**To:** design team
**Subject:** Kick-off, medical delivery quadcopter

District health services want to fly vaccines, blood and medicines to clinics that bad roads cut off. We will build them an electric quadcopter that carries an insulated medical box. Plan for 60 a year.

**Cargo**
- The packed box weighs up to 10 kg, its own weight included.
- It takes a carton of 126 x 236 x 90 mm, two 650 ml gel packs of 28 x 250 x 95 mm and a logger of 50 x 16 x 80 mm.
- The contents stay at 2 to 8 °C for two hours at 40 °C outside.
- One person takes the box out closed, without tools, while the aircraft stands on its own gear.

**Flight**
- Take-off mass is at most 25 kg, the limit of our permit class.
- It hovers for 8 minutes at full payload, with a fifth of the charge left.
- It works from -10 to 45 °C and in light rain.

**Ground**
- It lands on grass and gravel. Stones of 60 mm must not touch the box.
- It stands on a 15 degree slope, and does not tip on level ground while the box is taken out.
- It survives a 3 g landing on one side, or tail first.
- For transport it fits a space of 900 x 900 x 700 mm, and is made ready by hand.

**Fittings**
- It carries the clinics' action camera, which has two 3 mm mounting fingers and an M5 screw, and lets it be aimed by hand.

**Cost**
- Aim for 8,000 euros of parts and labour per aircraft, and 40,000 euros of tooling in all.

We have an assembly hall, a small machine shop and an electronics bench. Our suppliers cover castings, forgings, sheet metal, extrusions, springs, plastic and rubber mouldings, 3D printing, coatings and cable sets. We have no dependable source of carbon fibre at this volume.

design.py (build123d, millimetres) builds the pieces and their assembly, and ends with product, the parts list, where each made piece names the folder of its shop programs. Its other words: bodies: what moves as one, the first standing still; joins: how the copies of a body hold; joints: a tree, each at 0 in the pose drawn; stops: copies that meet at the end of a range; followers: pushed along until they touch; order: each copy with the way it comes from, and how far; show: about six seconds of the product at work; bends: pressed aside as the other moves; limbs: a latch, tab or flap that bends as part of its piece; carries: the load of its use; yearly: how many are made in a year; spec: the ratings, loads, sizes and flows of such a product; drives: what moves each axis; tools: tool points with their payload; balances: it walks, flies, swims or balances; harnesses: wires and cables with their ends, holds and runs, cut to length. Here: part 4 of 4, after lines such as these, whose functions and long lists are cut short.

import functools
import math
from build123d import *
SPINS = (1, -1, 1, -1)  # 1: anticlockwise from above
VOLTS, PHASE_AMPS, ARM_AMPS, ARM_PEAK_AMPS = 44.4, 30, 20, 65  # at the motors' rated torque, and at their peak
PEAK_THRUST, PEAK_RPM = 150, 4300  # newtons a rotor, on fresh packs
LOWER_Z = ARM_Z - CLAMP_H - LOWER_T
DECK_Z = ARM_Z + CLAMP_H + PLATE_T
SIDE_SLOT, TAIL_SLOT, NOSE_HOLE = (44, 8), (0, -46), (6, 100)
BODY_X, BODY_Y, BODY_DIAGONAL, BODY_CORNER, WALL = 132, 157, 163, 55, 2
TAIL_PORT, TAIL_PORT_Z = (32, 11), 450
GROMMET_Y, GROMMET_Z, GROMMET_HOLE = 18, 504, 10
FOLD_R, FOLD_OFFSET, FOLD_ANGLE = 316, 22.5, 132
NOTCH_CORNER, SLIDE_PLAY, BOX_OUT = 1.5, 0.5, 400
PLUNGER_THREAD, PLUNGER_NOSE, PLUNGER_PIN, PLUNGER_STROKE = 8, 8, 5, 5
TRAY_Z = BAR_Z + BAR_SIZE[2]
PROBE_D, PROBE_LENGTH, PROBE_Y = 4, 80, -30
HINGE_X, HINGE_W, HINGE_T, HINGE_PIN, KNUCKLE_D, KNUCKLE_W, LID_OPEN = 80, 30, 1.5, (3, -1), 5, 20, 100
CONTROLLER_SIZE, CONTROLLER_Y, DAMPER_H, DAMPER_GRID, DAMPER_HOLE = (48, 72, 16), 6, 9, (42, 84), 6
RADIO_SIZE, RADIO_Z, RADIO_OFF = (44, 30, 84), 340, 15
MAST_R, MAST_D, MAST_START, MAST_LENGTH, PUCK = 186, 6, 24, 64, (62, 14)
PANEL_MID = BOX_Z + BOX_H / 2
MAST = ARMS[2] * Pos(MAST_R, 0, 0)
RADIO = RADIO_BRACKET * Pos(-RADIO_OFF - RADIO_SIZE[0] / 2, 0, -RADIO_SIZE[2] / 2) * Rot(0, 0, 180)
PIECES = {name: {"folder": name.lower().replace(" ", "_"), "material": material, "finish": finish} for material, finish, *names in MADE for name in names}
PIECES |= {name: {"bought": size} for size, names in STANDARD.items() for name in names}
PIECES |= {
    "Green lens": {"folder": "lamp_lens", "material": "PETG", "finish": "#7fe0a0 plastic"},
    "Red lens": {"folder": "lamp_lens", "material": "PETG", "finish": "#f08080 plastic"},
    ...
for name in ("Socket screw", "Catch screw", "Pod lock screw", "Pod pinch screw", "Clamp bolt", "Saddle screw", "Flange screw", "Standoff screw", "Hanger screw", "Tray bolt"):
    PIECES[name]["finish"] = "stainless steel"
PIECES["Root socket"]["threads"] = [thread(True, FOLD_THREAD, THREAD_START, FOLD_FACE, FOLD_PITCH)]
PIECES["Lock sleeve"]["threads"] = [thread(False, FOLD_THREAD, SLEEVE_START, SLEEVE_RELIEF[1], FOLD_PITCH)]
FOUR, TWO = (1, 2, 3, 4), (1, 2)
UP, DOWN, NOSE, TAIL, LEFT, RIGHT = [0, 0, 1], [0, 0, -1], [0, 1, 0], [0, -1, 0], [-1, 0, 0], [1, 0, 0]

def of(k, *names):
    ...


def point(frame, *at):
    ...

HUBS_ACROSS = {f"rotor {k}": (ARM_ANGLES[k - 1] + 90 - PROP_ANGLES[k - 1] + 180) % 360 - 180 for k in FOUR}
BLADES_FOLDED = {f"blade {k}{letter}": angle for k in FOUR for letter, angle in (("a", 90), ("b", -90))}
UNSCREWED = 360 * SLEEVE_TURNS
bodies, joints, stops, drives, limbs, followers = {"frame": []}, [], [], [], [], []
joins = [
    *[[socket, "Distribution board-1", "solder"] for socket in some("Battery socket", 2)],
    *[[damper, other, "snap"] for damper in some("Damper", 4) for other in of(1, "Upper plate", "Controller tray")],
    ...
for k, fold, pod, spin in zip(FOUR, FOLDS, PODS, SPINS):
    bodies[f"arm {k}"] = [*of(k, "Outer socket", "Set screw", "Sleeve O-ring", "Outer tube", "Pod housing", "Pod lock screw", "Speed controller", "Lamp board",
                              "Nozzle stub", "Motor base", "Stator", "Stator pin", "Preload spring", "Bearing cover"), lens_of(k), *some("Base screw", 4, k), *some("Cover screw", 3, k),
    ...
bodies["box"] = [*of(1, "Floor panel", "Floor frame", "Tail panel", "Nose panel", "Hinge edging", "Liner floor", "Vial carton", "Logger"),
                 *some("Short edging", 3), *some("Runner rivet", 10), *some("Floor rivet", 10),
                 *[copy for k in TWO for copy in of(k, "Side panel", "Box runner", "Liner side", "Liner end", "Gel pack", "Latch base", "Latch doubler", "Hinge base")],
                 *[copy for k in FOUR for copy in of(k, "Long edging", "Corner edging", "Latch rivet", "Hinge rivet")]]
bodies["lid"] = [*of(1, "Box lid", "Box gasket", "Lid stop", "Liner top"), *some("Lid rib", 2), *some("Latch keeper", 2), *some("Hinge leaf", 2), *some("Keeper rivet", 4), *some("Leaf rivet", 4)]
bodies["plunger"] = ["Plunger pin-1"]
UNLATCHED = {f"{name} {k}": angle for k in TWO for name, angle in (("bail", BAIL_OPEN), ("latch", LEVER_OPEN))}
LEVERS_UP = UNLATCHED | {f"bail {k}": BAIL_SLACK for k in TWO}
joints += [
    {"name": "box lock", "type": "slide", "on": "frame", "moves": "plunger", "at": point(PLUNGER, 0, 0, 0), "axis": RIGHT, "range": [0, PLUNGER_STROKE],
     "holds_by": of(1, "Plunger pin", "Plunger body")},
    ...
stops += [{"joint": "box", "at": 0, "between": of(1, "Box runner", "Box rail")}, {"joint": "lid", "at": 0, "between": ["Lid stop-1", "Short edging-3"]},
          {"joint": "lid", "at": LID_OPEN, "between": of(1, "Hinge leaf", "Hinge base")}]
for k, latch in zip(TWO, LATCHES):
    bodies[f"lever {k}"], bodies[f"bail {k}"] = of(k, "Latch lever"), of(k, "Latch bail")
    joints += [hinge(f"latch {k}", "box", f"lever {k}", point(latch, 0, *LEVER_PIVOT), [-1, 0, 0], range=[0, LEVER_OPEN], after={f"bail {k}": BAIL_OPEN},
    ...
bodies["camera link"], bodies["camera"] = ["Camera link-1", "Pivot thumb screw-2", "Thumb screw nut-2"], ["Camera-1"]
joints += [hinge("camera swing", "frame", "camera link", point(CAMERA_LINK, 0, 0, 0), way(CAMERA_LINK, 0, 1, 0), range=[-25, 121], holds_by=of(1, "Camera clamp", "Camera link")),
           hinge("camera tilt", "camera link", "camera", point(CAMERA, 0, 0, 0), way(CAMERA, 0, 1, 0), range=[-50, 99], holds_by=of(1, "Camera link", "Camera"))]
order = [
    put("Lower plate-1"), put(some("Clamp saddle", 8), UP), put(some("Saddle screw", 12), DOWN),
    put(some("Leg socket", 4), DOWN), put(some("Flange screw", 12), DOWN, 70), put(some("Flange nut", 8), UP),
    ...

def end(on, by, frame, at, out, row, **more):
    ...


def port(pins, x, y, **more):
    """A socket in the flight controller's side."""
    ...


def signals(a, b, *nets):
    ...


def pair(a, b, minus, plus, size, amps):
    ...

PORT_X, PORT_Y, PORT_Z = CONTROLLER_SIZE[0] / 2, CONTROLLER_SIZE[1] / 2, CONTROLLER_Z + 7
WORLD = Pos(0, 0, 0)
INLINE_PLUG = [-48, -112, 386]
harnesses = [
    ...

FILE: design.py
    {"name": "Antenna lead", "after": "@arm 4",
     "ends": {"puck": end("Antenna-1", "JST GH 6", MAST, (0, -12, MAST_START + MAST_LENGTH + 2), DOWN, RIGHT, after="Antenna-1"), "fc": port(6, PORT_X, 0, after="Flight controller-1")},
     "holds": {"mast": {"tie": "Mast-1", "at": point(MAST, 0, -5, MAST_START + 32), "along": DOWN, "after": "Antenna-1"},
               "wall": {"by": "Grommet-1", "at": [BODY_X - 2, GROMMET_Y, GROMMET_Z], "along": RIGHT, "after": "Grommet-1"}},
     "runs": [{"via": ["puck", 36, "mast", 140, [142, 112, 530], [150, 60, 510], "wall"], "cover": "sleeve"},
              ["wall", 125, [62, 8, GROMMET_Z], [SIDE_SLOT[0], CONTROLLER_Y, DECK_Z], "fc"]],
     "wires": signals("puck", "fc", "+5V", "GNSS_TX", "GNSS_RX", "SCL", "SDA", "GND")},
    {"name": "Radio feed", "after": "Belly-1",
     "ends": {"board": {"board": "Distribution board-1", "ref": "J8", "after": "Distribution board-1"},
              "socket": {"by": "XT60", "at": INLINE_PLUG, "out": RIGHT, "row": NOSE, "mates": "Radio supply.plug"}},
     "holds": {"relief": {"by": "tape", "on": "Lower plate-1", "at": [-4, -114, LOWER_Z - 2.5], "along": TAIL, "after": "@power board"}},
     "runs": [["board", 95, [0, -55, 458], "relief", 178, [-6, -142, TAIL_PORT_Z + 3], [-8, -162, 444], [-8, -155, 400], [-10, -120, 384], "socket"]],
     "wires": pair("board", "socket", "GND", "V_RADIO", "AWG18", 0.2)},
    {"name": "Radio supply", "after": "Radio-1",
     "ends": {"plug": {"by": "XT60", "at": INLINE_PLUG, "out": LEFT, "row": NOSE, "mates": "Radio feed.socket"},
              "radio": end("Radio-1", "lead", RADIO, (8, RADIO_SIZE[1] / 2, RADIO_SIZE[2] - 10), NOSE, RIGHT, pitch=3)},
     "runs": [["plug", 110, "radio"]], "wires": pair("plug", "radio", "GND", "V_RADIO", "AWG18", 0.2)},
    {"name": "Probe lead",
     "ends": {"probe": end("Probe-1", "lead", WORLD, (0, PROBE_Y, TRAY_Z + PROBE_LENGTH), UP, NOSE, pitch=1.25),
              "radio": end("Radio-1", "JST GH 2", RADIO, (RADIO_SIZE[0] / 2, 0, RADIO_SIZE[2] - 20), RIGHT, NOSE)},
     "runs": [["probe", 100, "radio"]], "wires": signals("probe", "radio", "NTC_A", "NTC_B")},
    {"name": "Radio data", "after": "@arm 4",
     "ends": {"radio": end("Radio-1", "JST GH 3", RADIO, (0, 0, RADIO_SIZE[2]), UP, NOSE, after="Radio-1"), "fc": port(3, -PORT_X, 0, keyed="marked LINK", after="Flight controller-1")},
     "runs": [{"via": ["radio", 260, [-106, -56, 438], [-106, -38, 456], [-116, -14, 464], [-112, -4, 486], [-62, 4, 502], [-SIDE_SLOT[0], CONTROLLER_Y, DECK_Z], "fc"], "cover": "twisted"}],
     "wires": signals("radio", "fc", "TX>RX", "RX>TX", "GND")},
]


def rotors(turns, to=None):
    return {f"rotor {k}": 360 * turns * spin + (to[f"rotor {k}"] if to else 0) for k, spin in zip(FOUR, SPINS)}


product = {
    "name": "Medical delivery quadcopter",
    "yearly": 60,
    "pieces": PIECES,
    "bodies": bodies,
    "joins": joins,
    "joints": joints,
    "stops": stops,
    "limbs": limbs,
    "followers": followers,
    "bends": [of(k, "Latch bail", "Latch keeper") for k in TWO],
    "drives": drives,
    "tools": [{"on": "Floor panel-1", "at": [0, 0, PANEL_MID], "payload_kg": 10}],
    "balances": True,
    "carries": [{"on": ["Floor panel-1"], "newtons": 100}],
    "harnesses": harnesses,
    "order": order,
    "show": [
        {"move": {**rotors(5), "camera swing": -15, "camera tilt": 40}, "seconds": 2.5, "steady": True},
        {"move": {"box lock": PLUNGER_STROKE}, "seconds": 0.2},
        {"move": {"box": BOX_OUT}, "seconds": 0.7},
        {"move": LEVERS_UP, "seconds": 0.2},
        {"move": UNLATCHED, "seconds": 0.2},
        {"move": {"lid": LID_OPEN}, "seconds": 0.7},
        {"move": {"lid": 0}, "seconds": 0.5},
        {"move": LEVERS_UP, "seconds": 0.2},
        {"move": dict.fromkeys(UNLATCHED, 0), "seconds": 0.2},
        {"move": {"box": 0}, "seconds": 0.6},
        {"move": {"box lock": 0, **rotors(5, HUBS_ACROSS)}, "seconds": 0.4},
        {"move": {**BLADES_FOLDED, **{f"sleeve {k}": UNSCREWED for k in FOUR}}, "seconds": 1},
        {"move": {f"fold {k}": FOLD_ANGLE for k in FOUR}, "seconds": 1.4},
    ],
    "spec": {"grams": 18000,
             "volts": VOLTS, "loads": [{"on": "Motor base-1", "newtons": PEAK_THRUST, "way": UP}]},
}
